**Hand-over after the visit: AC servo motor with brake for a machine-tool feed axis**

The customer builds machine tools. One feed axis needs a motor that holds its position when the power fails. They will take 3,000 a year.

**Duty**
- 12.5 N m continuously at 3000 rpm (3.9 kW, 366 V), and 56 N m for moments.
- Air up to 40 °C. No fan or coolant supply.
- Belt pull of 900 N at the middle of the shaft end, and a 300 N push into the motor. Bearings must last 20,000 h at 3000 rpm.

**Brake**
- Holds at least 20 N m without supply, also when worn, and stops the axis from full speed if power fails.
- Opens on 24 V DC at no more than 2 A.
- A fitter must be able to free it by hand from outside, with the power off.

**Fit**
- Flange with the spigot and bolt circle of FF165: 130 j6 spigot, four 11 mm holes on a 165 mm circle, M10 screws from the motor's side.
- Horizontal shaft end 24 k6 × 50, keyway 8 mm wide, M8 centre thread.
- At most 450 mm behind the mounting face, 130 mm above the shaft line, and 90 mm below and to either side.
- At most 35 kg.

**Existing drive**
- 600 V link, 20 A steady, 60 A briefly, three-phase block current.
- It expects three 15 V position signals 120 electrical degrees apart, a three-phase speed signal of 40 V at 3000 rpm, and a PTC winding sensor.
- Its cables end in M23 plugs, six-pole and twelve-pole.

**Surroundings**
- IP43 for the whole unit. Machine oil splashes the flange side.

**Cost**
- Works cost of about €950.

The designer's answer:

## What the belt, the drive and a power cut ask

Three cases size the motor: heat at 12.5 N m, structure at 56 N m, and bearing life under the 900 N belt. A power cut adds the fourth: springs must close the brake, and a hand must be able to open it.

## Four choices that fix the layout

| Choice | Taken | Alternative, and why it loses |
|---|---|---|
| Magnets | Samarium-cobalt, about 0.75 T in the gap | Ferrite gives at most about 0.35 T. Even with the stack stretched from 150 to 196 mm, to fill the 450 mm, it gives 12.5 × 0.47 × 1.31 = 7.7 N m |
| Brake position | Behind the feedback | Ahead of the front bearing it adds about 86 mm of overhang. The bearing load rises to about 1,520 N and life falls to about 11,700 h |
| Brake type | Spring-applied, opened by a coil | A permanent-magnet brake needs current to cancel its field, so it is hard to free with a dead supply |
| Housing | Extruded square tube with rod channels | A cast body needs a large die and long cores. The cost aim decides against it |

## Torque from the stack

The stator has 36 slots, a 78 mm bore and 66 turns a phase. With two phases live, 4 × 66 × 0.75 T × 0.15 m × 0.0385 m = 1.14 N m/A. I count on 1.08 after skew. Rated torque then takes 11.6 A and the peak 52 A. Back-voltage at 3000 rpm is 1.08 × 314 = 339 V, inside the 366 V rating.

Six rows of 3 mm tiles sit on three steel sleeves, each row turned 1.67° against cogging. A 0.4 mm aramid band holds them and leaves 0.6 mm of running clearance.

The stack is shrunk into the housing, 0.16 to 0.31 mm tight, because aluminium grows away from it when hot. An estimated 0.02 mm remains at worst. That still holds about 350 N m against 56.

## The bearing behind the belt

Bearing centres are 220.5 mm apart and the belt pulls 58 mm ahead of the front one: 900 × 278.5 / 220.5 = 1,137 N. With rotor weight it is about 1,175 N. A 6206 (19.5 kN) lasts (19,500 / 1,175)³ × 10⁶ / (60 × 3000) = 25,000 h.

This bearing also locates the shaft. It sits in a steel cup screwed to the front shield from outside, so the finished rotor slides in from behind. The rear 6205 floats under a wave washer. An O-ring in its seat stops the outer ring from creeping when the aluminium warms.

A lip seal faces the machine's oil. A second one keeps brake dust out of the feedback room.

## A tube clamped by four rods

Four M6 rods pull both shields onto the housing at 4 kN each. Joint friction is about 16 kN × 0.15 × 0.07 m = 168 N m, three times the peak torque. A dowel at each end only clocks the parts.

The nuts lie in the recessed neck, in line with the flange holes. Between flange and rod tip 28.5 mm stays free, which limits the length of the M10 fixing screws.

## A brake that shuts by itself

Six springs give 175 N each. Two faces at 40.5 mm mean radius and a friction of 0.35 give 2 × 0.35 × 1,050 × 0.0405 = 29.8 N m. After 1.5 mm of wear the springs still push 840 N, which gives 23.8 N m.

Three sleeves set the 0.3 mm working gap and carry the armature's torque. The 15 Ω coil draws 1.6 A. Its pull is estimated at 2,100 N against the springs' 1,050.

For hand release, two flatted cams reach under the armature's rim. Each turns 18° and needs 546 N × 5.25 mm = 2.9 N m, before friction. Two 8 mm open-ended spanners, to be packed with each motor but not in the model yet, turn them by their squares. At 100 mm that takes 29 N on each, or 58 N if friction doubles it. Sprung plungers return the cams.

## Materials and processes at 3,000 a year

| Pieces | Material | Process | What it asks of the shape |
|---|---|---|---|
| Front shield | A356 | Gravity die, turned | Draft; four slides for the neck behind the flange |
| Rear shield | A356 | Gravity die, turned | Draft, stock on seats |
| Housing | 6063-T6 | Extruded, turned | One constant section |
| Laminations | M400-50A | Stamped, phosphated | Flat 0.5 mm sheets |
| Shaft | C45 | Turned, hardened, ground | Seal lead-in cones |
| Rotor sleeves, spacer sleeves | C45 | Turned | Round forms |
| Bearing cup, bushes | 11SMnPb30 | Turned | Tube or hexagon bar |
| Tie rods | 23MnB4 | Threads rolled, hardened | Shank near pitch diameter |
| Brake housing | Grey iron | Sand-cast, turned | Adapter and drum in one |
| Magnet body | S235 | Turned, milled | Open coil groove |
| Counterplate, armature | C45, S235 | Laser-cut, ground | Notches open to the rim |
| Friction disc | Phenolic compound | Pressed, broached | Draft on rim and bore |
| Cams | 42CrMo4 | Turned, milled | Head passes the drum's M14 hole |
| Terminal box, lid | A380 | Die-cast | Cored holes, draft |

Bearings, seals, magnets, connectors, gland and screws are bought. The motor's seals and connector gaskets are FKM, since the housing is estimated at 115 to 120 °C. The terminal box has NBR gaskets, good for about 100 °C. Whether it stays below that on the brake drum has to be measured; if not, they must be FKM too. Bare skin burns on that housing, so it carries a hot-surface sign on top, and the manual calls for a guard on the machine, open to the air and removable for the hand release, wherever a hand can reach the motor. That guard would be the machine builder's to make. He has yet to agree to it, and the model doesn't have it.

## Signals and leads

Three Hall latches belong 40° apart, which is 120 electrical degrees with six poles. The model has their board, but not the latches themselves. A small three-phase generator beside them gives the speed signal. Both can be turned for timing, and a side plug gives a key access to their hub.

The power leads leave through a 16 mm opening with 50 mm of slack, so they can be crimped outside the elbow. The connector barrel then goes straight in and twists no lead. Earth and thermistor leads pass the rear shield in one grommet.

## Assembly, and relining the brake

1. Shrink the wound stator into the housing; fit the power connector.
2. Screw the rotor, with its bearings, to the front shield.
3. Offer up the rear shield with its rods, guide the rotor in and tighten the nuts.
4. Fit and time the feedback, then close it with the brake housing.
5. Fit counterplate, hub, disc and cams, then the magnet.

The sleeves' collars keep armature and springs captive. To change a disc, the fitter undoes three M6 screws and draws off the magnet with its terminal box.

## Check against the brief

| Target | Result | Verdict |
|---|---|---|
| 12.5 N m, 3000 rpm, 366 V, 40 °C | 11.6 A; winding estimated near 143 °C, class F allows 155 | To be tested |
| 56 N m peak | 52 A of 60 | To be tested |
| 20,000 h under belt and push | 25,000 h of fatigue life, as the washer opposes the push; life of the hot grease unknown | To be tested |
| 450 behind, 130 above, 90 below and beside | 404, 118, 70 and 78 mm | Met |
| 35 kg | 30.5 kg | Met |
| Hold 20 N m | 29.8 new, 23.8 worn, at friction 0.35 | Met at 0.35; the lining's friction is to be tested |
| Stop from full speed | Lining heat and wear unknown | To be tested |
| Opens on 24 V, 2 A | 1.6 A; the pull is an estimate, and too weak from about 1 mm of wear | Current met; opening to be tested, and missed when worn |
| Hand release | 2.9 N m on each cam, before friction: 29 N on each of the two spanners to be supplied | Met, but it takes both hands |
| Flange and shaft end | Sizes as asked; M10 × 20 hexagon screws fit | Met |
| Drive signals and plugs | Plugs fit; signal levels calculated; no Hall latches yet | Open: latches to be drawn, then tested |
| IP43, oil at the flange | Seals and gaskets, but none at the drum's seam and cam bores | Open: to be sealed there, then tested |
| €950 | Extruded channels and plate-cut brake parts serve it | Not costed; quotes and works hours must be summed before release |

Weak spots, of which only the third is settled:
- From about 1 mm of wear the coil can no longer open the brake. It fails shut and needs a new disc. The disc must be changed before that, so a plugged 11 mm hole in the drum lets a 10 mm feeler blade reach the working gap, which by then has grown from 0.3 to about 1.3 mm. The wear limit is still missing: before release, a test of the coil's pull has to set it, with the coil hot, when it draws less than 1.6 A.
- The drum has a 0.2 mm seam and plain cam bores, so the brake is less tight than the motor. IP43 covers the brake too: the seam needs a soft ring and each cam bore an O-ring.
- The brake key is short: 3,310 N on 2.5 × 8 mm is 165 MPa in the hub. Normalised C45 yields at about 305 MPa, so it holds.
- When hot, the front shield's bore grows away from the steel cup, and four M5 screws hold it by friction. At 0.15, the bearing's 1,175 N needs about 1,960 N in each; a tightening torque that keeps this when hot has still to be worked out.

design.py (build123d, millimetres) builds the pieces and their assembly, and ends with product, the parts list, where each made piece names the folder of its shop programs. Its other words: bodies: what moves as one, the first standing still; joins: how the copies of a body hold; joints: a tree, each at 0 in the pose drawn; after: joints that move first; holds_by: the pair that keeps a setting, or hand, or load; stops: copies that meet at the end of a range; followers: pushed along until they touch; springs: their two ends; cables: drawn only; order: each copy with the way it comes from, and how far; show: about six seconds of the product at work; stands: false if it is held, hung or bolted down; mounted: what a wall, door or bench holds; part_of: the larger machine; carries: the load of its use; yearly: how many are made in a year; spec: the ratings, loads, sizes and flows of such a product; drives: what moves each axis; tools: tool points with their payload; tolerances: datums, sizes and fits that matter, by piece. Part 1 of 3:

FILE: design.py
"""Six-pole AC servo motor, frame 71, with tachogenerator, Hall sensors and a spring-applied working brake.

Pieces on the shaft's line have z along the shaft, rearward, and y up; the side with the rating plate is their -x.
A station (..._AT) is a distance behind the flange face.
"""

from math import acos, copysign, cos, degrees, hypot, pi, radians, sin, sqrt, tan

from build123d import *


# ---------------------------------------------------------------- main sizes
FLANGE, FLANGE_R, FLANGE_T = 140, 12, 10
BODY, BODY_R = 138, 15
AXIS_HEIGHT = FLANGE / 2
BOLT_CIRCLE, BOLT_HOLE = 165, 11  # IEC 60072 flange FF165; the tie rods stand on the same circle
SPIGOT_D, SPIGOT_H = 130, 3.5  # FF165 centring spigot, j6
NECK_END, HOUSING_AT, REAR_SHIELD_AT, ADAPTER_AT, SEAM_AT, END_AT = 49, 59, 264, 308, 365, 394
SLIP, SPIGOT_PLAY, PRESS, SHRINK, GLUE = 0.04, 0.1, 0.01, 0.05, 0.06  # fits, on the diameter
CAST_STOCK, RING_EDGE = 1.1, 0.5
PITCH = {3: 0.5, 4: 0.7, 5: 0.8, 6: 1, 8: 1.25}
CLEARANCE = {3: 3.4, 4: 4.5, 5: 5.5, 6: 6.6}
CORD, CORD_GROOVE_W, CORD_GROOVE_DEPTH = 1.5, 2.2, 1.2  # O-rings on the spigots
GASKET_T, GASKET_SET = 1, 0.8  # free and squeezed
DOWEL_D, DOWEL_L, DOWEL_HOLE, DOWEL_DEPTH, DOWEL_PLACE = 4, 12, 4.1, 7, (38, -61.5)  # one at each end of the housing clocks its shield

# ---------------------------------------------------------------- bearings and seals (bore, outside, width)
FRONT_BEARING, FRONT_BEARING_AT = (30, 62, 16), 25  # 6206: 1175 N of its 19.5 kN under the belt, 25,000 h at 3000 rpm
REAR_BEARING, REAR_BEARING_AT = (25, 52, 15), 246
BEARING_SEAT_BAND = [0.002 - PRESS, 0.011 - PRESS]  # ISO 286 k5 on both journals, for bearings of clearance C3
FRONT_SEAL, FRONT_SEAL_AT = (30, 42, 7), 6
REAR_SEAL = (22, 35, 7)
SEAL_LEAD_D, SEAL_LEAD_ANGLE, TRACK_D = {30: 27.3, 22: 19.6}, 25, 29.9  # DIN 3760 lead-in cones; the front bearing passes clear over the h11 track
WAVE_D, WAVE_T, WAVES, WAVE_H = (42, 51), 0.5, 4, 2
CIRCLIP = {30: (28.6, 1.5, 3.5), 18: (17, 1.2, 2.4), 10: (9.6, 1, 1.8)}  # DIN 471: groove, thickness, width
BORE_CIRCLIP = (65, 2, 5.5)  # DIN 472, in the 62 bore

# ---------------------------------------------------------------- front shield
NECK_FLATS, NECK_RIB_W = 134, 4
GROOVE_IN, GROOVE_OUT, GROOVE_FLOOR, BRIDGE_W, GROOVE_RIB_W = 56, 62, 7, 14, 2
POCKET_R, POCKET_FLOOR, WEB_T = 52.5, 11, 4
HUB_R, HUB_FACE, HUB_BORE = 24, 2.5, 30.6
RIB_ANGLES, RIB_TOP, RIB_SWEEP_R = (16, 35, 55, 74), 3.2, 42
CAP_SCREW_R = 31.5
FRONT_BOSS_R, FRONT_BOSS_END, FRONT_ROOM_R = 40.5, 36, 63.5
FRONT_SEAT_D, FRONT_SPIGOT_L = 132, 6
CAP_D, CAP_BORE, CAP_L, CAP_THREAD_DEPTH, CAP_WASHER_T = 72, 52, 33, 6.5, 1
CAP_AT = POCKET_FLOOR + WEB_T

# ---------------------------------------------------------------- housing and stator, inside
HOUSING_L = REAR_SHIELD_AT - HOUSING_AT
EXTRUDED_BORE, CHANNEL_WALL, CHANNEL_FROM = 124.4, 4.5, 44
REAR_SEAT_D, REAR_SPIGOT_L = 127, 7
STATOR_D, STATOR_BORE, STACK_AT, STACK_L, SHEET_T, SLOTS = 126, 78, 73, 150, 0.5, 36
STATOR_SLOT = dict(bore=STATOR_BORE, slots=SLOTS, opening=2.2, tooth=3.3, round_at=50.7)
LINER_T, CUFF, WINDING_HEAD_L, WINDING_HEAD_R = 0.25, 3, 27, (41, 59)
STATOR_SHEET_D, STATOR_SHEET_BAND = STATOR_D + 0.2, [0, 0.11]  # shrunk into the housing at 170 C, and still tight when the motor is hot
NOTCH_W, NOTCH_R, NOTCH_ANGLE, STATOR_TURN = 4, 61.5, 270, 180 / SLOTS
SHEETS = round(STACK_L / SHEET_T)
STACK_END = STACK_AT + STACK_L
ROD_TIP_AT, ROD_L, ROD_SHANK, ROD_THREADS = 38.5, 238, 5.4, (18, 16)
PLATE_L, PLATE_W, PLATE_T, PLATE_AT, PLATE_HEIGHT, RIVET_PITCH, RIVET_D = 74, 26, 0.8, 100, 33, 64, 2
SIGN_SIDE, SIGN_T, SIGN_AT = 50, 0.3, 150

# ---------------------------------------------------------------- rotor
SHAFT_END_D, SHAFT_END_L = 24, 50  # DIN 748, k6
KEYWAY_W, KEYWAY_L, KEYWAY_DEPTH, KEYWAY_ANGLE = 8, 40, 4, 218  # DIN 6885
CORE_SEAT_D, COLLAR_D, COLLAR_L, NECK_D = 36, 42, 6, 31
CORE_D, CORE_L, CORE_HOLE, CORE_HOLE_R = 70, 50, 10, 26.5
POLES, MAGNET_T, MAGNET_L, MAGNET_ARC, BAND_T = 6, 3, 25, 52, 0.4
RING_D, RING_T = CORE_D + 2 * MAGNET_T, 6
RING_BORE = CORE_SEAT_D - 0.04  # aluminium: tighter than the sleeves, so that it holds when the rotor is hot
MAGNET_STEPS = STACK_L // MAGNET_L
SKEW_STEP = 360 / SLOTS / MAGNET_STEPS
TAIL_D, SHAFT_TAIL_AT, FLAT_DEPTH, FLAT_L = REAR_SEAL[0], 353, 0.6, 8

# ---------------------------------------------------------------- rear shield and feedback, inside
REAR_SHIELD_L = ADAPTER_AT - REAR_SHIELD_AT
REAR_WEB, REAR_ROOM_R, REAR_BOSS_R, REAR_BOSS_BORE = (-3, 1.5), 62.3, 31, 34
PLUG_AT, PLUG_D, PLUG_HEAD_T, PLUG_THREAD, PLUG_PITCH, PLUG_L, PLUG_SLOT = 275, 19, 3, 14, 1, 6.5, (1.6, 12, 1.8)
PLUG_SEAT, PLUG_SEAT_D = BODY / 2 - 0.2 - PLUG_HEAD_T - GASKET_SET, PLUG_D + 1
TACHO_D, TACHO_BORE, TACHO_AT, TACHO_L, TACHO_HEAD_L = 80, 45.2, 290, 10, 6
TACHO_SLOT = dict(bore=TACHO_BORE, slots=18, opening=2.2, tooth=3.6, round_at=30.5)
TACHO_END, TACHO_SHEET_D = TACHO_AT + TACHO_L, TACHO_D - 0.15
POST_R, POST_D, CLAMP_ANGLES, CLAMP_T, CLAMP_HEEL = 44.5, 8, (90, 210, 330), 2, 0.5
POST_END = TACHO_END - CLAMP_HEEL  # the pack stands proud of the posts, so that the clamps bear on it
FEEDBACK_HUB_AT, FEEDBACK_HUB_D = 270, 36
TACHO_MAGNET, TACHO_MAGNET_AT = (30, 44, 12), 289
HALL_MAGNET, HALL_MAGNET_AT = (28, 44, 4), 306.5
BOARD_R, BOARD_T, BOARD_ANGLE, BOARD_SPAN, BOARD_POST_ANGLE, BOARD_TRIM = (13, 51), 1.6, 30, 110, 36, 4
SPACER_L, HALL_R, HALL_PITCH, SOCKET_R = 12, 18, 120 / (POLES / 2), 36.5
BOARD_AT = POST_END + SPACER_L
POST_ANGLES = (BOARD_ANGLE - BOARD_POST_ANGLE, BOARD_ANGLE + BOARD_POST_ANGLE)
EARTH_R, EARTH_ANGLE, EARTH_POST_D, LEAD_SOCKET_ANGLE = 46, 140, 9.5, 165
GROMMET_PLACE, GROMMET_HOLE, GROMMET_BORE = (51.5, 112), 11, 8.5  # earth lug and thermistor plug pass through it

# ---------------------------------------------------------------- connectors: M23 x 1 angled receptacles on a 20 mm hole square
POWER_X, POWER_AT, SIGNAL_X, SIGNAL_AT = 30, 251, -5, 283
SOCKET_BASE, SOCKET_BASE_T, SOCKET_PITCH, SOCKET_FLATS, SOCKET_H, BARREL_HEIGHT = 26, 2.2, 20, 22.5, 29.4, 17.8
BARREL_D, POWER_REACH, SIGNAL_REACH, LEAD_OPENING = 21.8, 33, 31, 16
SIGNAL_PAD, SIGNAL_SEAT, SIGNAL_SEAT_R = BODY / 2 - 0.5, SOCKET_BASE + 3, 5

# ---------------------------------------------------------------- brake
DRUM_D, ADAPTER_T, ADAPTER_R, ADAPTER_DRAFT = 130, 16, 14, 1.2
POT_D, POT_FLOOR_AT, POT_FLOOR_T, RECESS_R = 118, 331, 9, 57.5
BRAKE_PLATE_T, DISC_T, BRAKE_GAP = 7.6, 10, 0.3
WEAR = 1.5  # free travel of the armature; from 1 of wear the coil no longer opens the brake, so a worn one stays shut
DISC_D, LINING_BORE, DISC_RECESS, COUNTERPLATE_BORE, ARMATURE_BORE = 92, 70, 1, 62, 32
HUB_RECESS_D, HUB_RECESS_DEPTH = 48, 3.5  # the armature stands 3.1 clear of the hub
DISC_AT = POT_FLOOR_AT + BRAKE_PLATE_T
ARMATURE_AT = DISC_AT + DISC_T
POLE_AT = ARMATURE_AT + BRAKE_PLATE_T + BRAKE_GAP
BRAKE_BODY_L = END_AT - POLE_AT
SLEEVE_D, SLEEVE_BORE, SLEEVE_R, SLEEVE_ANGLES, SLEEVE_SEAT_L, SLEEVE_PRESS = 10, 6.4, 52.5, (50, 170, 290), 6, 0.03
SLEEVE_COLLAR_D, SLEEVE_COLLAR_L, SLEEVE_PILOT_D, SLEEVE_PILOT_L = 12, DISC_T - WEAR - 0.5, 9, 4
SLEEVE_L = POLE_AT + SLEEVE_SEAT_L - DISC_AT
BRAKE_HUB_AT, BRAKE_HUB_L, BRAKE_HUB_BORE, MODULE, TEETH = 333, 16, 18, 2, 20
KEY_W, KEY_L, KEY_DEPTH, HUB_KEYWAY_TO = 6, 14, 3.5, BRAKE_HUB_BORE / 2 + 2.8  # DIN 6885
COIL_R, COIL_DEPTH, COIL_PLAY, SINK_D, SINK_DEPTH = (32, 46), 30, 0.4, 11, 6.5
SPRINGS, SPRING_R, SPRING_D, SPRING_WIRE, SPRING_COILS = 6, 23, 12, 2, 7
SPRING_FITTED, SPRING_FREE, SPRING_POCKET = 25, 32.5, 12.5  # 175 N each
SPANNER_AT, SPANNER_ANGLE, SPANNER_HOLE, SPANNER_DEPTH = 384, 132, 4, 5
LEAD_AT, LEAD_HOLE, LEAD_PITCH = 384.5, 5, 2
GAUGE_ANGLE, GAUGE_HOLE = 150, 11  # a 10 mm feeler blade reaches the working gap, clear of sleeves and cams
CAM_AT, CAM_ANGLES = 346, (190, 10)  # the second cam, on the far side
CAM_SEAT_R, BUSH_FLATS, BUSH_HEAD_L, BUSH_THREAD, BUSH_PITCH, BUSH_L = 64, 17, 8, 14, 1, 5.4
CAM_D, CAM_HEAD_D, CAM_HEAD_L, CAM_SQUARE, CAM_SQUARE_L, CAM_TIP = 10, 12, 9, 8, 4, 14
CAM_FLAT, CAM_BACK = ARMATURE_AT - WEAR - CAM_AT, 4.5  # the flats toward armature and plunger
CAM_SWING = degrees(acos(2 * CAM_FLAT / CAM_HEAD_D) - acos(2 * (ARMATURE_AT + BRAKE_GAP - CAM_AT) / CAM_HEAD_D))
PLUNGER_SEAT_D, PLUNGER_SEAT_L, PLUNGER_PLAY, PLUNGER_BORE, PLUNGER_CROWN, PLUNGER_STROKE = 10, 6, 0.15, 8, 1.5, 1.5
PLUNGER_AT, PLUNGER_FLOOR_AT = CAM_AT - CAM_BACK, POT_FLOOR_AT - PLUNGER_SEAT_L
PLUNGER_L = PLUNGER_AT - PLUNGER_FLOOR_AT - PLUNGER_STROKE
RETURN_D, RETURN_WIRE, RETURN_COILS, RETURN_FREE = 7.6, 1.1, 7, 21  # 47 N: 0.18 N m holds each cam in neutral
RETURN_FITTED = PLUNGER_AT - PLUNGER_CROWN - PLUNGER_FLOOR_AT

# ---------------------------------------------------------------- terminal box: x and y as in the product, z up from its underside
BOX_L, BOX_W, BOX_H, BOX_R, BOX_WALL, BOX_DRAFT = 80, 66, 30.5, 5, 3, 1.5
BOX_AT, BOX_HEIGHT, LID_H, LID_SCREWS, LID_BOSS_R = 371, 79.5, 7.2, (69, 55), 5
FOOT_L, FOOT_W, FOOT_AT, FOOT_SCREW_PITCH, FOOT_FLOOR = 65, 16, 386.5, 38, -11
FOOT_Y, SUMP_PITCH = FOOT_AT - BOX_AT, FOOT_L - 13
GLAND_HEIGHT, GLAND_SEAT, GLAND_THREAD, GLAND_PITCH, GLAND_SPOT, KNOCKOUT_D, KNOCKOUT_DEPTH = 15.5, BOX_L / 2 - 1, 20, 1.5, 28, 20.5, 2
STRIP_PLACE, STRIP_SCREW_PITCH, STRIP_POLE_PITCH, BOX_POST_H = (-4, -6), 34, 8, 10


# ================================================================ helpers
def polar(radius, angle):
    return radius * cos(radians(angle)), radius * sin(radians(angle))


CORNERS = [polar(BOLT_CIRCLE / 2, 45 + 90 * k) for k in range(4)]
CAP_SCREWS = [polar(CAP_SCREW_R, 90 * k) for k in range(4)]
SLEEVES = [polar(SLEEVE_R, angle) for angle in SLEEVE_ANGLES]
PLUNGERS = [polar(SLEEVE_R, angle) for angle in CAM_ANGLES]
SPRING_PLACES = [polar(SPRING_R, 360 / SPRINGS * k) for k in range(SPRINGS)]
CORE_HOLES = [polar(CORE_HOLE_R, 360 / POLES * k) for k in range(POLES)]
POSTS = [polar(POST_R, angle) for angle in (*CLAMP_ANGLES, *POST_ANGLES, LEAD_SOCKET_ANGLE)]
EARTH_POST = polar(EARTH_R, EARTH_ANGLE)
SOCKET_HOLES = [(i * SOCKET_PITCH / 2, j * SOCKET_PITCH / 2) for i, j in ((1, 1), (-1, 1), (-1, -1), (1, -1))]
LID_HOLES = [(i * LID_SCREWS[0] / 2, j * LID_SCREWS[1] / 2) for i, j in ((1, 1), (-1, 1), (-1, -1), (1, -1))]
STRIP_HOLES = [(STRIP_PLACE[0] + i * STRIP_SCREW_PITCH / 2, STRIP_PLACE[1]) for i in (-1, 1)]
FOOT_SCREWS = (-FOOT_SCREW_PITCH / 2, FOOT_SCREW_PITCH / 2)


def broken(points):
    """A contour in which each corner (r, z, size) is chamfered."""
    out = []
    for k, (r, z, *size) in enumerate(points):
        if not size:
            out.append((r, z))
            continue
        for other in (points[k - 1], points[(k + 1) % len(points)]):
            share = size[0] / hypot(other[0] - r, other[1] - z)
            out.append((r + (other[0] - r) * share, z + (other[1] - z) * share))
    return out


def section(points, plane=Plane.XZ):
    """A half section (r, z) to revolve; a corner (r, z, size) is chamfered."""
    with BuildSketch(plane) as sketch:
        Polygon(*broken(points), align=None)
    return sketch.sketch


def cast_section(points, plane=Plane.XZ):
    """The same for cast shapes; a corner (r, z, radius) is rounded."""
    with BuildSketch(plane) as sketch:
        Polygon(*[point[:2] for point in points], align=None)
        for r, z, *radius in points:
            if radius:
                fillet(sketch.vertices().sort_by_distance((r, z, 0))[0], radius[0])
    return sketch.sketch


def ring_section(bore, outside, width, edge=0.3, start=0):
    return section([(bore / 2, start, edge), (outside / 2, start, edge), (outside / 2, start + width, edge), (bore / 2, start + width, edge)])


def cord_groove(seat_d, middle):
    root = seat_d / 2 - CORD_GROOVE_DEPTH
    start, end = middle - CORD_GROOVE_W / 2, middle + CORD_GROOVE_W / 2
    return section([(root, start), (seat_d / 2 + 1, start), (seat_d / 2 + 1, end), (root, end)])


def drilled(d, depth, thread=0, thread_depth=0):
    """What a 140 degree drill, and a tap after it, take away below z = 0."""
    wall = [(thread / 2, 0), (thread / 2, -thread_depth), (d / 2, -thread_depth)] if thread else [(d / 2, 0)]
    with BuildPart() as hole:
        revolve(section([(0, 0), *wall, (d / 2, -depth), (0, -depth - d / 2 / tan(radians(70)))]), Axis.Z)
    return hole.part


def tap_drill(d):
    return round(d - PITCH[d] + 0.04, 1)


def drill_depth(d, thread_depth):
    return thread_depth + 2 * PITCH[d]


def tapped(d, thread_depth):
    return drilled(tap_drill(d), drill_depth(d, thread_depth), d, thread_depth)


def radial(angle, radius, z):
    """A plane that looks outward from the shaft's line; its x runs along the shaft."""
    return Plane((*polar(radius, angle), z), x_dir=(0, 0, 1), z_dir=(*polar(1, angle), 0))


def top_face(x, y, z):
    return Plane((x, y, z), x_dir=(-1, 0, 0), z_dir=(0, 1, 0))


def forward(z):
    return Plane((0, 0, z), x_dir=(1, 0, 0), z_dir=(0, 0, -1))


# ================================================================ front shield
FRONT_BORE = [
    (CAP_D / 2 + 2, FRONT_BOSS_END), (CAP_D / 2, FRONT_BOSS_END, 0.8), (CAP_D / 2, CAP_AT), (FRONT_SEAL[1] / 2, CAP_AT, 0.6),
    (FRONT_SEAL[1] / 2, FRONT_SEAL_AT), (HUB_BORE / 2, FRONT_SEAL_AT), (HUB_BORE / 2, HUB_FACE - 1),
]
FRONT_SEAT = [(FRONT_SEAT_D / 2 + 2, HOUSING_AT), (FRONT_SEAT_D / 2, HOUSING_AT, 0.6), (FRONT_SEAT_D / 2, HOUSING_AT - FRONT_SPIGOT_L - 0.3), (FRONT_ROOM_R - 1, HOUSING_AT - FRONT_SPIGOT_L - 0.3)]
FLANGE_FACE = [(GROOVE_OUT - 1, -SPIGOT_H), (SPIGOT_D / 2, -SPIGOT_H, 0.6), (SPIGOT_D / 2, 0), (BOLT_CIRCLE / 2 + 14, 0)]


def front_ribs():
    """Sixteen ribs that sweep up from the hub to the inner ring."""
    floor = POCKET_FLOOR
    with BuildPart() as rib:
        extrude(cast_section([(-1.25, -SPIGOT_H), (1.25, -SPIGOT_H), (1.7, floor, 0.8), (2.7, floor), (2.7, floor + 1), (-2.7, floor + 1), (-2.7, floor), (-1.7, floor, 0.8)], Plane.YZ), POCKET_R + 2, dir=(1, 0, 0))
        with BuildSketch(Plane.XZ):
            with BuildLine():
                Polyline((POCKET_R + 1, -2.8), (POCKET_R + 1, floor + 1), (HUB_R - 1, floor + 1), (HUB_R - 1, RIB_TOP), (RIB_SWEEP_R, RIB_TOP))
                TangentArc((RIB_SWEEP_R, RIB_TOP), (POCKET_R + 1, -2.8), tangent=(1, 0))
            make_face()
        extrude(amount=3, both=True, mode=Mode.INTERSECT)
    return [rib.part.rotate(Axis.Z, angle + 90 * k) for k in range(4) for angle in RIB_ANGLES]


def front_shield_casting():
    """As it leaves the die; four slides form the neck."""
    stock, web = CAST_STOCK, POCKET_FLOOR + WEB_T
    with BuildPart() as groove:
        revolve(cast_section([(GROOVE_IN - 0.3, -5), (GROOVE_OUT + 0.1, -5), (GROOVE_OUT - 0.5, GROOVE_FLOOR, 1), (GROOVE_IN + 0.3, GROOVE_FLOOR, 1)]), Axis.Z)
        for angle in (45, 135):
            bridge = [(-BRIDGE_W / 2, -2.4), (BRIDGE_W / 2, -2.4), (BRIDGE_W / 2 + 0.6, GROOVE_FLOOR + 1), (-BRIDGE_W / 2 - 0.6, GROOVE_FLOOR + 1)]
            extrude(section(bridge, Plane.XZ.rotated((0, 0, angle))), FLANGE / 2, both=True, mode=Mode.SUBTRACT)
        # low ribs cross the groove in line with those beside the screws
        half = GROOVE_RIB_W / 2
        for angle in (RIB_ANGLES[0], RIB_ANGLES[-1], -RIB_ANGLES[0], -RIB_ANGLES[-1]):
            rib = [(-half, HUB_FACE), (half, HUB_FACE), (half + 0.3, GROOVE_FLOOR + 1), (-half - 0.3, GROOVE_FLOOR + 1)]
            extrude(section(rib, Plane.XZ.rotated((0, 0, angle))), FLANGE / 2, both=True, mode=Mode.SUBTRACT)
    with BuildPart() as shield:
        with BuildSketch(Plane.XY.offset(-stock)):
            RectangleRounded(FLANGE, FLANGE, FLANGE_R)
        extrude(amount=FLANGE_T + stock)
        for z, flats in ((FLANGE_T, FLANGE - 0.2), (NECK_END - 1.5, NECK_FLATS), (NECK_END - 0.4, NECK_FLATS + 0.9), (NECK_END, NECK_FLATS + 3)):
            with BuildSketch(Plane.XY.offset(z)):
                RegularPolygon(flats / 2, 8, major_radius=False, rotation=22.5)
        loft(ruled=True)
        for plane in (Plane.XZ, Plane.YZ):
            rib = [(-FLANGE / 2, FLANGE_T), (FLANGE / 2, FLANGE_T), (BODY / 2, NECK_END), (-BODY / 2, NECK_END)]
            extrude(section(rib, plane), NECK_RIB_W / 2, both=True)
        with BuildSketch(Plane.XY.offset(NECK_END)):
            RectangleRounded(BODY, BODY, BODY_R)
        extrude(amount=HOUSING_AT + stock - NECK_END)
        # spigot ring, inner ring, groove and ribbed pocket
        revolve(section([(0, 0), (SPIGOT_D / 2 + stock + 0.15, 0), (SPIGOT_D / 2 + stock, -SPIGOT_H - stock), (GROOVE_OUT - 2, -SPIGOT_H - stock),
                         (GROOVE_OUT - 3, -SPIGOT_H + 0.3), (0, -SPIGOT_H + 0.3)]), Axis.Z)
        add(groove.part, mode=Mode.SUBTRACT)
        revolve(cast_section([(0, -5), (POCKET_R + 0.2, -5), (POCKET_R - 1.3, POCKET_FLOOR, 1.5), (HUB_R + 0.4, POCKET_FLOOR, 1), (HUB_R, HUB_FACE), (0, HUB_FACE)]), Axis.Z, mode=Mode.SUBTRACT)
        add(front_ribs())
        # room for the winding head, with bearing boss and gussets
        seat, past = HOUSING_AT - FRONT_SPIGOT_L - 0.3 + stock, stock + 1
        revolve(cast_section([(0, HOUSING_AT + past), (FRONT_SEAT_D / 2 - stock, HOUSING_AT + past), (FRONT_SEAT_D / 2 - stock - 0.3, seat), (FRONT_ROOM_R, seat), (FRONT_ROOM_R - 1, GROOVE_FLOOR + 4, 1.5),
                              (POCKET_R + 3.5, GROOVE_FLOOR + 4, 1.5), (POCKET_R + 1, web, 2), (FRONT_BOSS_R + 0.5, web, 1.5), (FRONT_BOSS_R, FRONT_BOSS_END + stock), (0, FRONT_BOSS_END + stock)]), Axis.Z, mode=Mode.SUBTRACT)
        with BuildSketch(Plane.XY.offset(GROOVE_FLOOR + 3)):
            with PolarLocations((POCKET_R + FRONT_ROOM_R) / 2 + 1, 8, 22.5):
                Rectangle(FRONT_ROOM_R - POCKET_R, 4)
        extrude(amount=web - GROOVE_FLOOR - 3.5, taper=3)
        with BuildSketch(Plane.XY.offset(web - 1)):
            with PolarLocations((FRONT_BOSS_R + FRONT_ROOM_R) / 2, 8, 22.5):
                Rectangle(FRONT_ROOM_R - FRONT_BOSS_R + 4, 3.6)
        extrude(amount=9, taper=3)
        # cored bores
        cap, seal, hub = CAP_D / 2 - stock, FRONT_SEAL[1] / 2 - stock, HUB_BORE / 2 - stock
        revolve(cast_section([(0, FRONT_BOSS_END + past), (cap, FRONT_BOSS_END + past), (cap - 0.6, CAP_AT + stock, 1.5), (seal, CAP_AT + stock),
                              (seal - 0.5, FRONT_SEAL_AT + stock, 1.5), (hub, FRONT_SEAL_AT + stock), (hub - 0.3, HUB_FACE - 1), (0, HUB_FACE - 1)]), Axis.Z, mode=Mode.SUBTRACT)
    return shield.part


def make_front_shield():
    outside = FLANGE_FACE[-1][0]
    with BuildPart() as shield:
        add(front_shield_casting())
        revolve(section([*FLANGE_FACE, (outside, -6), (FLANGE_FACE[0][0], -6)]), Axis.Z, mode=Mode.SUBTRACT)
        revolve(section([(outside, HOUSING_AT + 2), (outside, HOUSING_AT), *FRONT_SEAT, (FRONT_SEAT[-1][0], HOUSING_AT + 2)]), Axis.Z, mode=Mode.SUBTRACT)
        revolve(section([(0, FRONT_BOSS_END + 2), (FRONT_BOSS_R + 1, FRONT_BOSS_END + 2), (FRONT_BOSS_R + 1, FRONT_BOSS_END), *FRONT_BORE, (0, HUB_FACE - 1)]), Axis.Z, mode=Mode.SUBTRACT)
        with Locations(forward(0)), Locations(*CORNERS):
            Hole(BOLT_HOLE / 2, FLANGE_T + 1)
        with Locations((0, 0, HOUSING_AT)), Locations(*CORNERS):
            Hole(CLEARANCE[6] / 2, HOUSING_AT - NECK_END + 1)
        with Locations((0, 0, CAP_AT)), Locations(*CAP_SCREWS):
            Hole(CLEARANCE[5] / 2, WEB_T + 1)
        with Locations((*DOWEL_PLACE, HOUSING_AT)):
            add(drilled(DOWEL_HOLE, DOWEL_DEPTH), mode=Mode.SUBTRACT)
    return shield.part


CAP_FLOOR = FRONT_BEARING_AT - CAP_AT
CAP_OUTSIDE = [((CAP_D - SLIP) / 2, 0, 0.8), ((CAP_D - SLIP) / 2, CAP_L, 0.5)]
CAP_INSIDE = [(FRONT_BEARING[1] / 2, CAP_L, 0.8), (FRONT_BEARING[1] / 2, CAP_FLOOR), (CAP_BORE / 2, CAP_FLOOR), (CAP_BORE / 2, 0, 0.5)]
CAP_GROOVE = (BORE_CIRCLIP[0], CAP_FLOOR + FRONT_BEARING[2] - 0.15, CAP_FLOOR + FRONT_BEARING[2] + BORE_CIRCLIP[1])


def make_bearing_cap():
    """A steel cup round the locating bearing; the screws between the ribs end in its floor, short of the outer ring"""
    root, start, end = CAP_GROOVE
    with BuildPart() as cap:
        revolve(section(CAP_OUTSIDE + CAP_INSIDE), Axis.Z)
        revolve(section([(CAP_BORE / 2, start), (root / 2, start), (root / 2, end), (CAP_BORE / 2, end)]), Axis.Z, mode=Mode.SUBTRACT)
        with Locations(forward(0)), Locations(*CAP_SCREWS):
            add(tapped(5, CAP_THREAD_DEPTH), mode=Mode.SUBTRACT)
    return cap.part


# ================================================================ housing
HOUSING_SPIGOT_R = (FRONT_SEAT_D - SPIGOT_PLAY) / 2
HOUSING_BORE = [(STATOR_D / 2 + 2, -FRONT_SPIGOT_L), (STATOR_D / 2, -FRONT_SPIGOT_L, 0.6), (STATOR_D / 2, STACK_END - HOUSING_AT), (EXTRUDED_BORE / 2 - 1, STACK_END - HOUSING_AT)]
SOCKET_THREAD_DEPTH, RIVET_DEPTH = 6.2, 6


def rear_seat(face):
    return [(REAR_SEAT_D / 2 + 2, face), (REAR_SEAT_D / 2, face, 0.6), (REAR_SEAT_D / 2, face - REAR_SPIGOT_L - 0.3), (REAR_SEAT_D / 2 - 3, face - REAR_SPIGOT_L - 0.3)]


def housing_profile():
    """The extrusion: a channel in each corner takes a tie rod."""
    inner = BODY - 2 * CHANNEL_WALL
    with BuildSketch() as channels:
        RectangleRounded(inner, inner, BODY_R - CHANNEL_WALL)
        Circle(STATOR_D / 2 + CHANNEL_WALL, mode=Mode.SUBTRACT)
        Rectangle(2 * CHANNEL_FROM, BODY, mode=Mode.SUBTRACT)
        Rectangle(BODY, 2 * CHANNEL_FROM, mode=Mode.SUBTRACT)
        fillet([v for v in channels.vertices() if min(abs(v.X), abs(v.Y)) < CHANNEL_FROM + 0.1], 2)
    with BuildSketch() as profile:
        RectangleRounded(BODY, BODY, BODY_R)
        Circle(EXTRUDED_BORE / 2, mode=Mode.SUBTRACT)
        add(channels.sketch, mode=Mode.SUBTRACT)
    return profile.sketch


def make_housing():
    with BuildPart() as housing:
        extrude(housing_profile().moved(Pos(0, 0, -FRONT_SPIGOT_L)), HOUSING_L + FRONT_SPIGOT_L, dir=(0, 0, 1))
        revolve(section([(STATOR_D / 2, -FRONT_SPIGOT_L), (HOUSING_SPIGOT_R, -FRONT_SPIGOT_L, 0.6), (HOUSING_SPIGOT_R, 0), (BODY, 0), (BODY, -8), (STATOR_D / 2, -8)]), Axis.Z, mode=Mode.SUBTRACT)
        revolve(cord_groove(FRONT_SEAT_D, -FRONT_SPIGOT_L / 2), Axis.Z, mode=Mode.SUBTRACT)
        revolve(section([*HOUSING_BORE, (HOUSING_BORE[-1][0], -8), (HOUSING_BORE[0][0], -8)]), Axis.Z, mode=Mode.SUBTRACT)
        revolve(section([*rear_seat(HOUSING_L), (REAR_SEAT_D / 2 - 3, HOUSING_L + 1), (REAR_SEAT_D / 2 + 2, HOUSING_L + 1)]), Axis.Z, mode=Mode.SUBTRACT)
        with Locations(top_face(POWER_X, BODY / 2, POWER_AT - HOUSING_AT)):
            Hole(LEAD_OPENING / 2, 24)
            with Locations(*SOCKET_HOLES):
                add(tapped(3, SOCKET_THREAD_DEPTH), mode=Mode.SUBTRACT)
        with Locations(DOWEL_PLACE), Locations(forward(0), Plane.XY.offset(HOUSING_L)):
            add(drilled(DOWEL_D, DOWEL_DEPTH), mode=Mode.SUBTRACT)
        with Locations(radial(180, BODY / 2, PLATE_AT - HOUSING_AT)), Locations((-RIVET_PITCH / 2, PLATE_HEIGHT), (RIVET_PITCH / 2, PLATE_HEIGHT)):
            add(drilled(RIVET_D, RIVET_DEPTH), mode=Mode.SUBTRACT)
    return housing.part


def make_tie_rod():
    """M6 rolled on both ends."""
    front, rear = ROD_THREADS
    with BuildPart() as rod:
        revolve(section([(0, 0), (3, 0, 0.5), (3, front), (ROD_SHANK / 2, front), (ROD_SHANK / 2, ROD_L - rear), (3, ROD_L - rear), (3, ROD_L, 0.5), (0, ROD_L)]), Axis.Z)
    return rod.part


def make_hot_sign():
    """A triangle, upright for a reader on the rating plate's side"""
    with BuildPart() as sign:
        with BuildSketch() as outline:
            RegularPolygon(SIGN_SIDE / sqrt(3), 3, rotation=90)
            fillet(outline.vertices(), 3)
        extrude(amount=SIGN_T)
    return sign.part


def make_rating_plate():
    with BuildPart() as plate:
        with BuildSketch():
            RectangleRounded(PLATE_L, PLATE_W, 1)
            with GridLocations(RIVET_PITCH, 0, 2, 1):
                Circle(RIVET_D / 2 + 0.2, mode=Mode.SUBTRACT)
        extrude(amount=PLATE_T)
    return plate.part


# ================================================================ stator and tachogenerator
def slot_half_width(radius, slots, tooth):
    return radius * tan(pi / slots) - tooth / 2


def slot(bore, slots, opening, tooth, round_at, inset=0.0, start=None):
    """A half-closed slot on +x between parallel teeth; with start, only what lies beyond that radius."""
    neck, shoulder = bore / 2 + 1, bore / 2 + 1.8
    wide = slot_half_width(round_at, slots, tooth) - inset
    if start:
        side = [(start, slot_half_width(start, slots, tooth) - inset), (round_at, wide)]
    else:
        side = [(bore / 2 - 1, opening / 2), (neck, opening / 2), (shoulder, slot_half_width(shoulder, slots, tooth)), (round_at, wide)]
    with BuildSketch() as shape:
        with BuildLine():
            Polyline(*[(x, -y) for x, y in reversed(side)], *side)
            ThreePointArc((round_at, wide), (round_at + wide, 0), (round_at, -wide))
        make_face()
    return shape.sketch


def lamination(outside, form):
    with BuildPart() as sheet:
        with BuildSketch():
            Circle(outside / 2)
            Circle(form["bore"] / 2, mode=Mode.SUBTRACT)
            with PolarLocations(0, form["slots"]):
                add(slot(**form), mode=Mode.SUBTRACT)
        extrude(amount=SHEET_T)
    return sheet.part


def winding(form, stack, head, head_r, cuff):
    """The wires in the slots and the two laced heads, as one envelope."""
    with BuildPart() as copper:
        with BuildSketch(Plane.XY.offset(-cuff - 2)):
            with PolarLocations(0, form["slots"]):
                add(slot(**form, inset=LINER_T, start=form["bore"] / 2 + 2.8))
        extrude(amount=stack + 2 * cuff + 4)
        for near, far in ((-cuff, -head), (stack + cuff, stack + head)):
            revolve(cast_section([(head_r[0], near, 0.5), (head_r[1], near, head / 6), (head_r[1], far, head / 4), (head_r[0], far, head / 4)]), Axis.Z)
    return copper.part


def insulation(form, stack, outside, cuff):
    """Liners and wedges of all slots, with a collar at each end of the pack."""
    with BuildPart() as paper:
        with BuildSketch():
            with PolarLocations(0, form["slots"]):
                add(slot(**form, start=form["bore"] / 2 + 1.8))
        extrude(amount=stack)
        for start in (-cuff, stack):
            with BuildSketch(Plane.XY.offset(start)):
                Circle(outside)
                Circle(form["bore"] / 2 + 1, mode=Mode.SUBTRACT)
            extrude(amount=cuff)
        with BuildSketch(Plane.XY.offset(-cuff)):
            with PolarLocations(0, form["slots"]):
                add(slot(**form, inset=LINER_T, start=form["bore"] / 2 + 2.8))
        extrude(amount=stack + 2 * cuff, mode=Mode.SUBTRACT)
    return paper.part


def notch():
    """Behind a tooth, where the yoke is deepest; it keys the sheets in the stacking fixture, and the pack in the shrinking fixture."""
    with BuildSketch() as shape:
        with PolarLocations(NOTCH_R, 1, NOTCH_ANGLE - STATOR_TURN):
            Rectangle(2, NOTCH_W, align=(Align.MIN, Align.CENTER))
    return shape.sketch


def make_stator_lamination():
    with BuildPart() as sheet:
        add(lamination(STATOR_SHEET_D, STATOR_SLOT))
        extrude(notch(), SHEET_T, mode=Mode.SUBTRACT)
    return sheet.part


def make_stator_winding():
    """Star, 66 turns a phase, eleven to a slot, each of three 0.95 wires: 1.08 N m/A, 366 V at 3000 rpm."""
    return winding(STATOR_SLOT, STACK_L, WINDING_HEAD_L, WINDING_HEAD_R, CUFF)


def make_stator_insulation():
    return insulation(STATOR_SLOT, STACK_L, WINDING_HEAD_R[1] - 3, 1)


def make_tacho_lamination():
    return lamination(TACHO_SHEET_D, TACHO_SLOT)


def make_tacho_winding():
    """Star, 192 turns a phase: 40 V at 3000 rpm."""
    return winding(TACHO_SLOT, TACHO_L, TACHO_HEAD_L, (TACHO_BORE / 2 + 1.4, 35), 1)


def make_tacho_insulation():
    return insulation(TACHO_SLOT, TACHO_L, 35.5, 0.5)


def make_thermistor():
    with BuildPart() as pill:
        Box(12, 4, 2.5, align=(Align.CENTER, Align.CENTER, Align.MIN))
        fillet(pill.edges().filter_by(Axis.Z), 1.5)
    return pill.part


# ================================================================ rotor
FRONT_SHOULDER_AT = FRONT_BEARING_AT + FRONT_BEARING[2]
CORE_FROM, CORE_TO = STACK_AT - RING_T, STACK_END + RING_T
CENTRE_THREAD, CENTRE_DEPTH, CENTRE_SINK = 8, 19, 12  # DIN 332 DR M8
TAIL_CENTRE = 5
KEY_AT = BRAKE_HUB_AT + BRAKE_HUB_L / 2
TRACK_END = FRONT_BEARING_AT - 1  # in the circlip's groove
SEAL_LEADS = {0: SEAL_LEAD_D[FRONT_SEAL[0]], BRAKE_HUB_AT: SEAL_LEAD_D[REAR_SEAL[0]]}
# diameter, from, to
SHAFT_STEPS = [
    (SHAFT_END_D + 0.01, -SHAFT_END_L, 0),
    (TRACK_D, 0, TRACK_END),
    (FRONT_BEARING[0] + PRESS, TRACK_END, FRONT_SHOULDER_AT),
    (CORE_SEAT_D, FRONT_SHOULDER_AT, CORE_FROM - COLLAR_L),
    (COLLAR_D, CORE_FROM - COLLAR_L, CORE_FROM),
    (CORE_SEAT_D + SHRINK, CORE_FROM, CORE_TO + 1),
    (NECK_D, CORE_TO + 1, REAR_BEARING_AT),
    (REAR_BEARING[0] + PRESS, REAR_BEARING_AT, FEEDBACK_HUB_AT),
    (TAIL_D - SLIP / 2, FEEDBACK_HUB_AT, BRAKE_HUB_AT),
    (BRAKE_HUB_BORE - SLIP / 2, BRAKE_HUB_AT, SHAFT_TAIL_AT),
]
# root diameter, from, to
SHAFT_GROOVES = [
    (CIRCLIP[30][0], FRONT_BEARING_AT - CIRCLIP[30][1] - 0.1, FRONT_BEARING_AT),
    (CIRCLIP[BRAKE_HUB_BORE][0], BRAKE_HUB_AT + BRAKE_HUB_L, BRAKE_HUB_AT + BRAKE_HUB_L + CIRCLIP[BRAKE_HUB_BORE][1] + 0.1),
]


def shaft_contour(steps=SHAFT_STEPS):
    """Each step has a lead-in where it stands above its neighbour: a chamfer, or a cone where a seal passes."""
    sizes = [0, *[d for d, _, _ in steps], 0]
    points = []
    for (d, start, end), before, after in zip(steps, sizes, sizes[2:]):
        for z, other, inward in ((start, before, 1), (end, after, -1)):
            if d - other < 1:
                points.append((d / 2, z))
            elif z in SEAL_LEADS:
                length = (d - SEAL_LEADS[z]) / 2 / tan(radians(SEAL_LEAD_ANGLE))
                points += [(SEAL_LEADS[z] / 2, z), (d / 2, z + inward * length)][::inward]
            else:
                points.append((d / 2, z, 1 if other == 0 else 0.4))
    return [(0, steps[0][1]), *points, (0, steps[-1][2])]


def make_shaft():
    with BuildPart() as shaft:
        revolve(section(shaft_contour()), Axis.Z)
        for root, start, end in SHAFT_GROOVES:
            revolve(section([(root / 2, start), (root, start), (root, end), (root / 2, end)]), Axis.Z, mode=Mode.SUBTRACT)
        with Locations(forward(-SHAFT_END_L)):
            add(drilled(tap_drill(CENTRE_THREAD), CENTRE_DEPTH + 5, CENTRE_THREAD, CENTRE_DEPTH), mode=Mode.SUBTRACT)
        revolve(section([(0, -SHAFT_END_L), (CENTRE_SINK / 2, -SHAFT_END_L), (0, -SHAFT_END_L + CENTRE_SINK / 2 * sqrt(3))]), Axis.Z, mode=Mode.SUBTRACT)
        revolve(section([(0, SHAFT_TAIL_AT), (TAIL_CENTRE / 2, SHAFT_TAIL_AT), (0, SHAFT_TAIL_AT - TAIL_CENTRE / 2 * sqrt(3))]), Axis.Z, mode=Mode.SUBTRACT)
        with BuildSketch(radial(KEYWAY_ANGLE, SHAFT_END_D / 2 - KEYWAY_DEPTH, -SHAFT_END_L / 2)):
            SlotOverall(KEYWAY_L, KEYWAY_W)
        with BuildSketch(radial(180, BRAKE_HUB_BORE / 2 - KEY_DEPTH, KEY_AT)):
            SlotOverall(KEY_L, KEY_W)
        with BuildSketch(radial(180, TAIL_D / 2 - FLAT_DEPTH, PLUG_AT)):
            Rectangle(FLAT_L, TAIL_D)
        extrude(amount=6, mode=Mode.SUBTRACT)
    return shaft.part


def make_rotor_sleeve():
    """The holes trim the inertia"""
    with BuildPart() as sleeve:
        revolve(ring_section(CORE_SEAT_D, CORE_D, CORE_L, RING_EDGE), Axis.Z)
        with Locations(*CORE_HOLES):
            Hole(CORE_HOLE / 2)
    return sleeve.part


def make_balance_ring():
    with BuildPart() as ring:
        revolve(ring_section(RING_BORE, RING_D, RING_T, RING_EDGE), Axis.Z)
    return ring.part


def make_magnet():
    with BuildPart() as tile:
        revolve(section([(CORE_D / 2 + 0.03, 0.05), (RING_D / 2, 0.05), (RING_D / 2, MAGNET_L - 0.05), (CORE_D / 2 + 0.03, MAGNET_L - 0.05)]), Axis.Z, MAGNET_ARC)
    return tile.part


def tube(bore, outside, length):
    with BuildPart() as ring:
        with BuildSketch():
            Circle(outside / 2)
            Circle(bore / 2, mode=Mode.SUBTRACT)
        extrude(amount=length)
    return ring.part


def make_rotor_band():
    return tube(RING_D, RING_D + 2 * BAND_T, STACK_L - 1)


# ================================================================ rear shield
REAR_SPIGOT_R = (REAR_SEAT_D - SPIGOT_PLAY) / 2
REAR_BOSS_FACE = REAR_BEARING_AT - REAR_SHIELD_AT - 2
REAR_BOSS_FLOOR = REAR_BEARING_AT + REAR_BEARING[2] + WAVE_H - REAR_SHIELD_AT
REAR_BOSS_BACK = REAR_BOSS_FLOOR + 4.5
REAR_BORE = [(REAR_BOSS_R + 1, REAR_BOSS_FACE), (REAR_BEARING[1] / 2 + 0.01, REAR_BOSS_FACE, 1), (REAR_BEARING[1] / 2 + 0.01, REAR_BOSS_FLOOR), (REAR_BOSS_BORE / 2 - 1, REAR_BOSS_FLOOR)]
REAR_SPIGOT = [(REAR_SPIGOT_R - 5, -REAR_SPIGOT_L), (REAR_SPIGOT_R, -REAR_SPIGOT_L, 0.6), (REAR_SPIGOT_R, 0), (BOLT_CIRCLE / 2 + 14, 0)]
POST_TOP, TACHO_FLOOR = POST_END - REAR_SHIELD_AT, TACHO_AT - REAR_SHIELD_AT
SEAT_RING_AT = REAR_BEARING_AT + REAR_BEARING[2] / 2
SEAT_GROOVE = (REAR_BEARING[1] + 2 * CORD_GROOVE_DEPTH, SEAT_RING_AT - REAR_SHIELD_AT - CORD_GROOVE_W / 2, SEAT_RING_AT - REAR_SHIELD_AT + CORD_GROOVE_W / 2)
TACHO_SEAT = [(EARTH_R + EARTH_POST_D / 2 + 1, POST_TOP), (TACHO_D / 2, POST_TOP, 0.5), (TACHO_D / 2, TACHO_FLOOR), (TACHO_D / 2 - 2.5, TACHO_FLOOR)]
CORNER_THREAD_DEPTH, POST_THREAD_DEPTH, EARTH_THREAD_DEPTH, KEY_HOLE = 16, 9, 10.5, 8


def rear_shield_casting():
    """As it leaves the die, which parts at the joint face."""
    stock, (web_front, web_rear), top = CAST_STOCK, REAR_WEB, REAR_SHIELD_L + CAST_STOCK
    floor = REAR_BOSS_BACK
    with BuildSketch(Plane.XY.offset(top)) as pockets:
        RectangleRounded(BODY - 7, BODY - 7, BODY_R - 3.5)
        Circle(REAR_SEAT_D / 2 + 3, mode=Mode.SUBTRACT)
        Rectangle(54, BODY, mode=Mode.SUBTRACT)
        Rectangle(BODY, 54, mode=Mode.SUBTRACT)
        with PolarLocations(BOLT_CIRCLE / 2 + 5 * sqrt(2), 4, 45, rotate=False):
            RectangleRounded(22, 22, 6, mode=Mode.SUBTRACT)
        fillet([v for v in pockets.vertices() if max(abs(v.X), abs(v.Y)) > BODY / 2 - 3.6 or min(abs(v.X), abs(v.Y)) < 27.1], 1.8)
    with BuildPart() as shield:
        with BuildSketch(Plane.XY.offset(-stock)):
            RectangleRounded(BODY, BODY, BODY_R)
        extrude(amount=top + stock, taper=0.6)
        extrude(pockets.sketch, -(top - web_rear - 2), taper=1.3, mode=Mode.SUBTRACT)
        # feedback room and the wall that seats the tachogenerator
        seat = TACHO_FLOOR + stock
        revolve(cast_section([(0, top + 1), (REAR_ROOM_R + 0.1, top + 1), (REAR_ROOM_R - 1, web_rear, 1.5), (TACHO_D / 2 + 3.2, web_rear, 1.5), (TACHO_D / 2 + 2.6, POST_TOP + stock),
                              (TACHO_D / 2 - stock, POST_TOP + stock), (TACHO_D / 2 - stock - 0.4, seat), (TACHO_D / 2 - 2, seat), (TACHO_D / 2 - 2.6, web_rear, 1.5),
                              (REAR_BOSS_R, web_rear), (REAR_BOSS_R - 2, floor), (0, floor)]), Axis.Z, mode=Mode.SUBTRACT)
        with BuildSketch(Plane.XY.offset(web_rear - 1)):
            with Locations(*POSTS):
                Circle(POST_D / 2 + 0.7)
            with Locations(EARTH_POST):
                Circle(EARTH_POST_D / 2 + 0.7)
        extrude(amount=POST_TOP + stock - web_rear + 1, taper=1.2)
        # spigot, bearing boss and gussets
        revolve(cast_section([(0, 0), (REAR_SPIGOT_R + stock + 0.2, 0), (REAR_SPIGOT_R + stock, -REAR_SPIGOT_L - stock), (REAR_SPIGOT_R - 3.5, -REAR_SPIGOT_L - stock), (REAR_SPIGOT_R - 3.9, web_front, 1),
                              (REAR_BOSS_R + 0.5, web_front, 1.5), (REAR_BOSS_R, REAR_BOSS_FACE - stock), (0, REAR_BOSS_FACE - stock)]), Axis.Z)
        with BuildPart(mode=Mode.PRIVATE) as gussets:
            with BuildSketch(forward(web_front + 1)):
                with PolarLocations(0, 2, 45, 180):
                    Rectangle(REAR_SEAT_D - 3, 4)
            extrude(amount=15, taper=2.5)
            revolve(section([(0, 0), (REAR_SPIGOT_R - 2, 0), (REAR_SPIGOT_R - 2, -5), (REAR_BOSS_R + 10, -8), (REAR_BOSS_R - 1, -15), (0, -15)]), Axis.Z, mode=Mode.INTERSECT)
        add(gussets.part)
        # pads behind the signal connector, whose screw holes are blind, and behind the side plug
        with BuildSketch(Plane.XY.offset(web_rear - 1)):
            with Locations((SIGNAL_X, REAR_ROOM_R - 0.6)):
                Rectangle(SIGNAL_SEAT, 7)
        extrude(amount=SIGNAL_AT - REAR_SHIELD_AT + SOCKET_BASE / 2, taper=1.5)
        with BuildSketch(Plane.XY.offset(web_rear - 1)):
            with Locations((-REAR_ROOM_R, 0)):
                Rectangle(6, 22)
        extrude(amount=PLUG_AT - REAR_SHIELD_AT + PLUG_D / 2, taper=2)
        # cored bores
        bore = REAR_BEARING[1] / 2 - stock
        revolve(cast_section([(0, REAR_BOSS_FACE - 2), (bore, REAR_BOSS_FACE - 2), (bore - 0.6, REAR_BOSS_FLOOR - stock, 1.5), (REAR_BOSS_BORE / 2 + 0.3, REAR_BOSS_FLOOR - stock),
                              (REAR_BOSS_BORE / 2, floor + 1), (0, floor + 1)]), Axis.Z, mode=Mode.SUBTRACT)
    return shield.part

def make_rear_shield():
    outside, plug_z = REAR_SPIGOT[-1][0], PLUG_AT - REAR_SHIELD_AT
    root, start, end = SEAT_GROOVE
    with BuildPart() as shield:
        add(rear_shield_casting())
        revolve(section([*REAR_SPIGOT, (outside, -9), (REAR_SPIGOT[0][0], -9)]), Axis.Z, mode=Mode.SUBTRACT)
        revolve(cord_groove(REAR_SEAT_D, -REAR_SPIGOT_L / 2), Axis.Z, mode=Mode.SUBTRACT)
        revolve(section([*REAR_BORE, (REAR_BORE[-1][0], REAR_BOSS_FACE - 2), (REAR_BORE[0][0], REAR_BOSS_FACE - 2)]), Axis.Z, mode=Mode.SUBTRACT)
        # an O-ring in the seat keeps the floating outer ring from creeping round
        revolve(section([(0, start), (root / 2, start), (root / 2, end), (0, end)]), Axis.Z, mode=Mode.SUBTRACT)
        revolve(section([(outside, REAR_SHIELD_L + 2), (outside, REAR_SHIELD_L), *rear_seat(REAR_SHIELD_L), (REAR_SEAT_D / 2 - 3, REAR_SHIELD_L + 2)]), Axis.Z, mode=Mode.SUBTRACT)
        revolve(section([*TACHO_SEAT, (TACHO_SEAT[-1][0], POST_TOP + 2), (TACHO_SEAT[0][0], POST_TOP + 2)]), Axis.Z, mode=Mode.SUBTRACT)
        for plane in (forward(0), Plane.XY.offset(REAR_SHIELD_L)):
            with Locations(plane), Locations(*CORNERS):
                add(tapped(6, CORNER_THREAD_DEPTH), mode=Mode.SUBTRACT)
        with Locations((0, 0, POST_TOP)), Locations(*POSTS):
            add(tapped(3, POST_THREAD_DEPTH), mode=Mode.SUBTRACT)
        with Locations((*EARTH_POST, POST_TOP)):  # its top is turned bright with the other posts, and is not painted
            add(tapped(4, EARTH_THREAD_DEPTH), mode=Mode.SUBTRACT)
        with Locations(DOWEL_PLACE):
            Hole(DOWEL_HOLE / 2, DOWEL_L / 2)
        with Locations(polar(*GROMMET_PLACE)):
            Hole(GROMMET_HOLE / 2, 5)
        # seat of the signal connector
        with BuildSketch(top_face(SIGNAL_X, SIGNAL_PAD, SIGNAL_AT - REAR_SHIELD_AT)):
            RectangleRounded(SIGNAL_SEAT, SIGNAL_SEAT, SIGNAL_SEAT_R)
        extrude(amount=2, mode=Mode.SUBTRACT)
        with Locations(top_face(SIGNAL_X, SIGNAL_PAD, SIGNAL_AT - REAR_SHIELD_AT)):
            Hole(LEAD_OPENING / 2, 12)
            with Locations(*SOCKET_HOLES):
                add(tapped(3, SOCKET_THREAD_DEPTH), mode=Mode.SUBTRACT)
        # side plug, and behind it the way for a key to the feedback hub
        with Locations(radial(180, PLUG_SEAT, plug_z)):
            Cylinder(PLUG_SEAT_D / 2, 6, align=(Align.CENTER, Align.CENTER, Align.MIN), mode=Mode.SUBTRACT)
            Hole(PLUG_THREAD / 2, 9)
            Hole(KEY_HOLE / 2, PLUG_SEAT - REAR_BOSS_R - 4)
    return shield.part


PLUG_CONTOUR = [(0, -PLUG_L), (PLUG_THREAD / 2, -PLUG_L, 0.7), (PLUG_THREAD / 2, -2), (PLUG_THREAD / 2 - 0.8, -2), (PLUG_THREAD / 2 - 0.8, 0), (PLUG_D / 2, 0), (PLUG_D / 2, PLUG_HEAD_T, 0.5), (0, PLUG_HEAD_T)]


def make_side_plug():
    width, length, depth = PLUG_SLOT
    with BuildPart() as plug:
        revolve(section(PLUG_CONTOUR), Axis.Z)
        with BuildSketch(Plane.XY.offset(PLUG_HEAD_T)):
            SlotOverall(length, width)
        extrude(amount=-depth, mode=Mode.SUBTRACT)
    return plug.part


# ================================================================ feedback
FEEDBACK_HUB_L = HALL_MAGNET_AT + HALL_MAGNET[2] - FEEDBACK_HUB_AT
FEEDBACK_HUB_OUTSIDE = [
    (FEEDBACK_HUB_D / 2, 0, 0.5), (FEEDBACK_HUB_D / 2, TACHO_MAGNET_AT - FEEDBACK_HUB_AT, 0.5),
    ((TACHO_MAGNET[0] - GLUE) / 2, TACHO_MAGNET_AT - FEEDBACK_HUB_AT), ((TACHO_MAGNET[0] - GLUE) / 2, HALL_MAGNET_AT - FEEDBACK_HUB_AT, 0.3),
    ((HALL_MAGNET[0] - GLUE) / 2, HALL_MAGNET_AT - FEEDBACK_HUB_AT), ((HALL_MAGNET[0] - GLUE) / 2, FEEDBACK_HUB_L, 0.3),
]


def make_feedback_hub():
    with BuildPart() as hub:
        revolve(section([(TAIL_D / 2, 0, RING_EDGE), *FEEDBACK_HUB_OUTSIDE, (TAIL_D / 2, FEEDBACK_HUB_L, RING_EDGE)]), Axis.Z)
        with Locations(radial(180, FEEDBACK_HUB_D / 2, PLUG_AT - FEEDBACK_HUB_AT)):
            Hole(5 / 2, FEEDBACK_HUB_D / 2)
    return hub.part


def make_tacho_magnet():
    return tube(*TACHO_MAGNET)


def make_hall_magnet():
    return tube(*HALL_MAGNET)


def make_hall_board():
    """A sector about +x; the slots let the commutation be timed."""
    inner, outer = BOARD_R
    with BuildPart() as board:
        with BuildSketch() as outline:
            Circle(outer)
            Circle(inner, mode=Mode.SUBTRACT)
            Polygon((0, 0), polar(2 * outer, -BOARD_SPAN / 2), (2 * outer, 0), polar(2 * outer, BOARD_SPAN / 2), align=None, mode=Mode.INTERSECT)
            fillet(outline.vertices(), 1.5)
            for side in (-1, 1):
                with BuildLine(mode=Mode.PRIVATE) as path:
                    CenterArc((0, 0), POST_R, side * BOARD_POST_ANGLE - BOARD_TRIM, 2 * BOARD_TRIM)
                SlotArc(path.edge(), 3.2, mode=Mode.SUBTRACT)
        extrude(amount=BOARD_T)
    return board.part


HALL_PLUG_REACH = 8.2


def make_hall_socket():
    """Side-entry header with its plug; the origin is the middle of the row of pins."""
    with BuildPart() as socket:
        with Locations((-1.35, 0)):
            Box(7.6, 11.9, 4.8, align=(Align.MIN, Align.CENTER, Align.MIN))
        with Locations((0, 0, 0.5)):
            Box(HALL_PLUG_REACH, 11.3, 4, align=(Align.MIN, Align.CENTER, Align.MIN))
    return socket.part


def make_spacer():
    return tube(3.2, 6, SPACER_L)


def make_tacho_clamp():
    """Its heel, on +x, stands on the post, and its toe on the pack."""
    with BuildPart() as clamp:
        with BuildSketch(Plane.XY.offset(-CLAMP_HEEL)):
            Circle(6)
            Circle(1.6, mode=Mode.SUBTRACT)
        extrude(amount=CLAMP_T + CLAMP_HEEL)
        with Locations((2, 0)):
            Box(10, 14, CLAMP_HEEL, align=(Align.MAX, Align.CENTER, Align.MAX), mode=Mode.SUBTRACT)
    return clamp.part


def make_grommet():
    (front, rear), bore, waist = REAR_WEB, GROMMET_BORE / 2, GROMMET_HOLE / 2
    with BuildPart() as grommet:
        revolve(section([(bore, front - 1.5), (waist + 1, front - 1.5, 0.5), (waist + 1, front), (waist, front), (waist, rear), (waist + 1, rear), (waist + 1, rear + 1.5, 0.5), (bore, rear + 1.5)]), Axis.Z)
    return grommet.part


LEAD_SOCKET_W, LEAD_SOCKET_L, LEAD_SOCKET_X, LEAD_EAR_T = 17, 12, 8, 2
LEAD_PLUG_T, LEAD_PLUG_L, LEAD_PLUG_DEPTH, CONTACT_PITCH = 4.4, 10.5, 7, 2
LEAD_PLUG_Y = {4: 3, 2: -5}  # by the number of ways: tachogenerator and thermistor


def lead_plug(ways):
    """One corner is cut off as its key."""
    with BuildPart() as plug:
        with BuildSketch() as outline:
            Rectangle(LEAD_PLUG_T, ways * CONTACT_PITCH + 1)
            chamfer(outline.vertices().group_by(Axis.X)[-1].sort_by(Axis.Y)[-1], 1.2)
        extrude(amount=LEAD_PLUG_L)
    return plug.part


def make_lead_socket():
    """Its ear is screwed to a post, and it hangs beside it, open to the rear."""
    with BuildPart() as socket:
        with BuildSketch():
            with Locations((1, 0)):
                RectangleRounded(10, 8, 1.5)
            Circle(1.6, mode=Mode.SUBTRACT)
        extrude(amount=LEAD_EAR_T)
        with BuildSketch(Plane.XY.offset(LEAD_EAR_T)):
            with Locations((LEAD_SOCKET_X, 0)):
                RectangleRounded(LEAD_PLUG_T + 1.8, LEAD_SOCKET_W, 0.8)
        extrude(amount=-LEAD_SOCKET_L)
        for ways, y in LEAD_PLUG_Y.items():
            with Locations((LEAD_SOCKET_X, y, LEAD_EAR_T - LEAD_PLUG_DEPTH)):
                add(lead_plug(ways), mode=Mode.SUBTRACT)
    return socket.part


LUG_T, LUG_REACH = 0.8, 11


def make_earth_lug():
    with BuildPart() as lug:
        with BuildSketch():
            Circle(4)
            Rectangle(6, 4, align=(Align.MIN, Align.CENTER))
            Circle(2.15, mode=Mode.SUBTRACT)
        extrude(amount=LUG_T)
        with BuildSketch(Plane.YZ.offset(5)):
            with Locations((0, 2.2)):
                Circle(2.2)
        extrude(amount=LUG_REACH - 5)
    return lug.part


# ================================================================ connectors; the barrel points to +x
MOUTH_L, MOUTH_BORE, MOUTH_SEAT_L = 12, 20.4, 1.8
SCALLOP_R, SCALLOP_AT = 16, 26.5
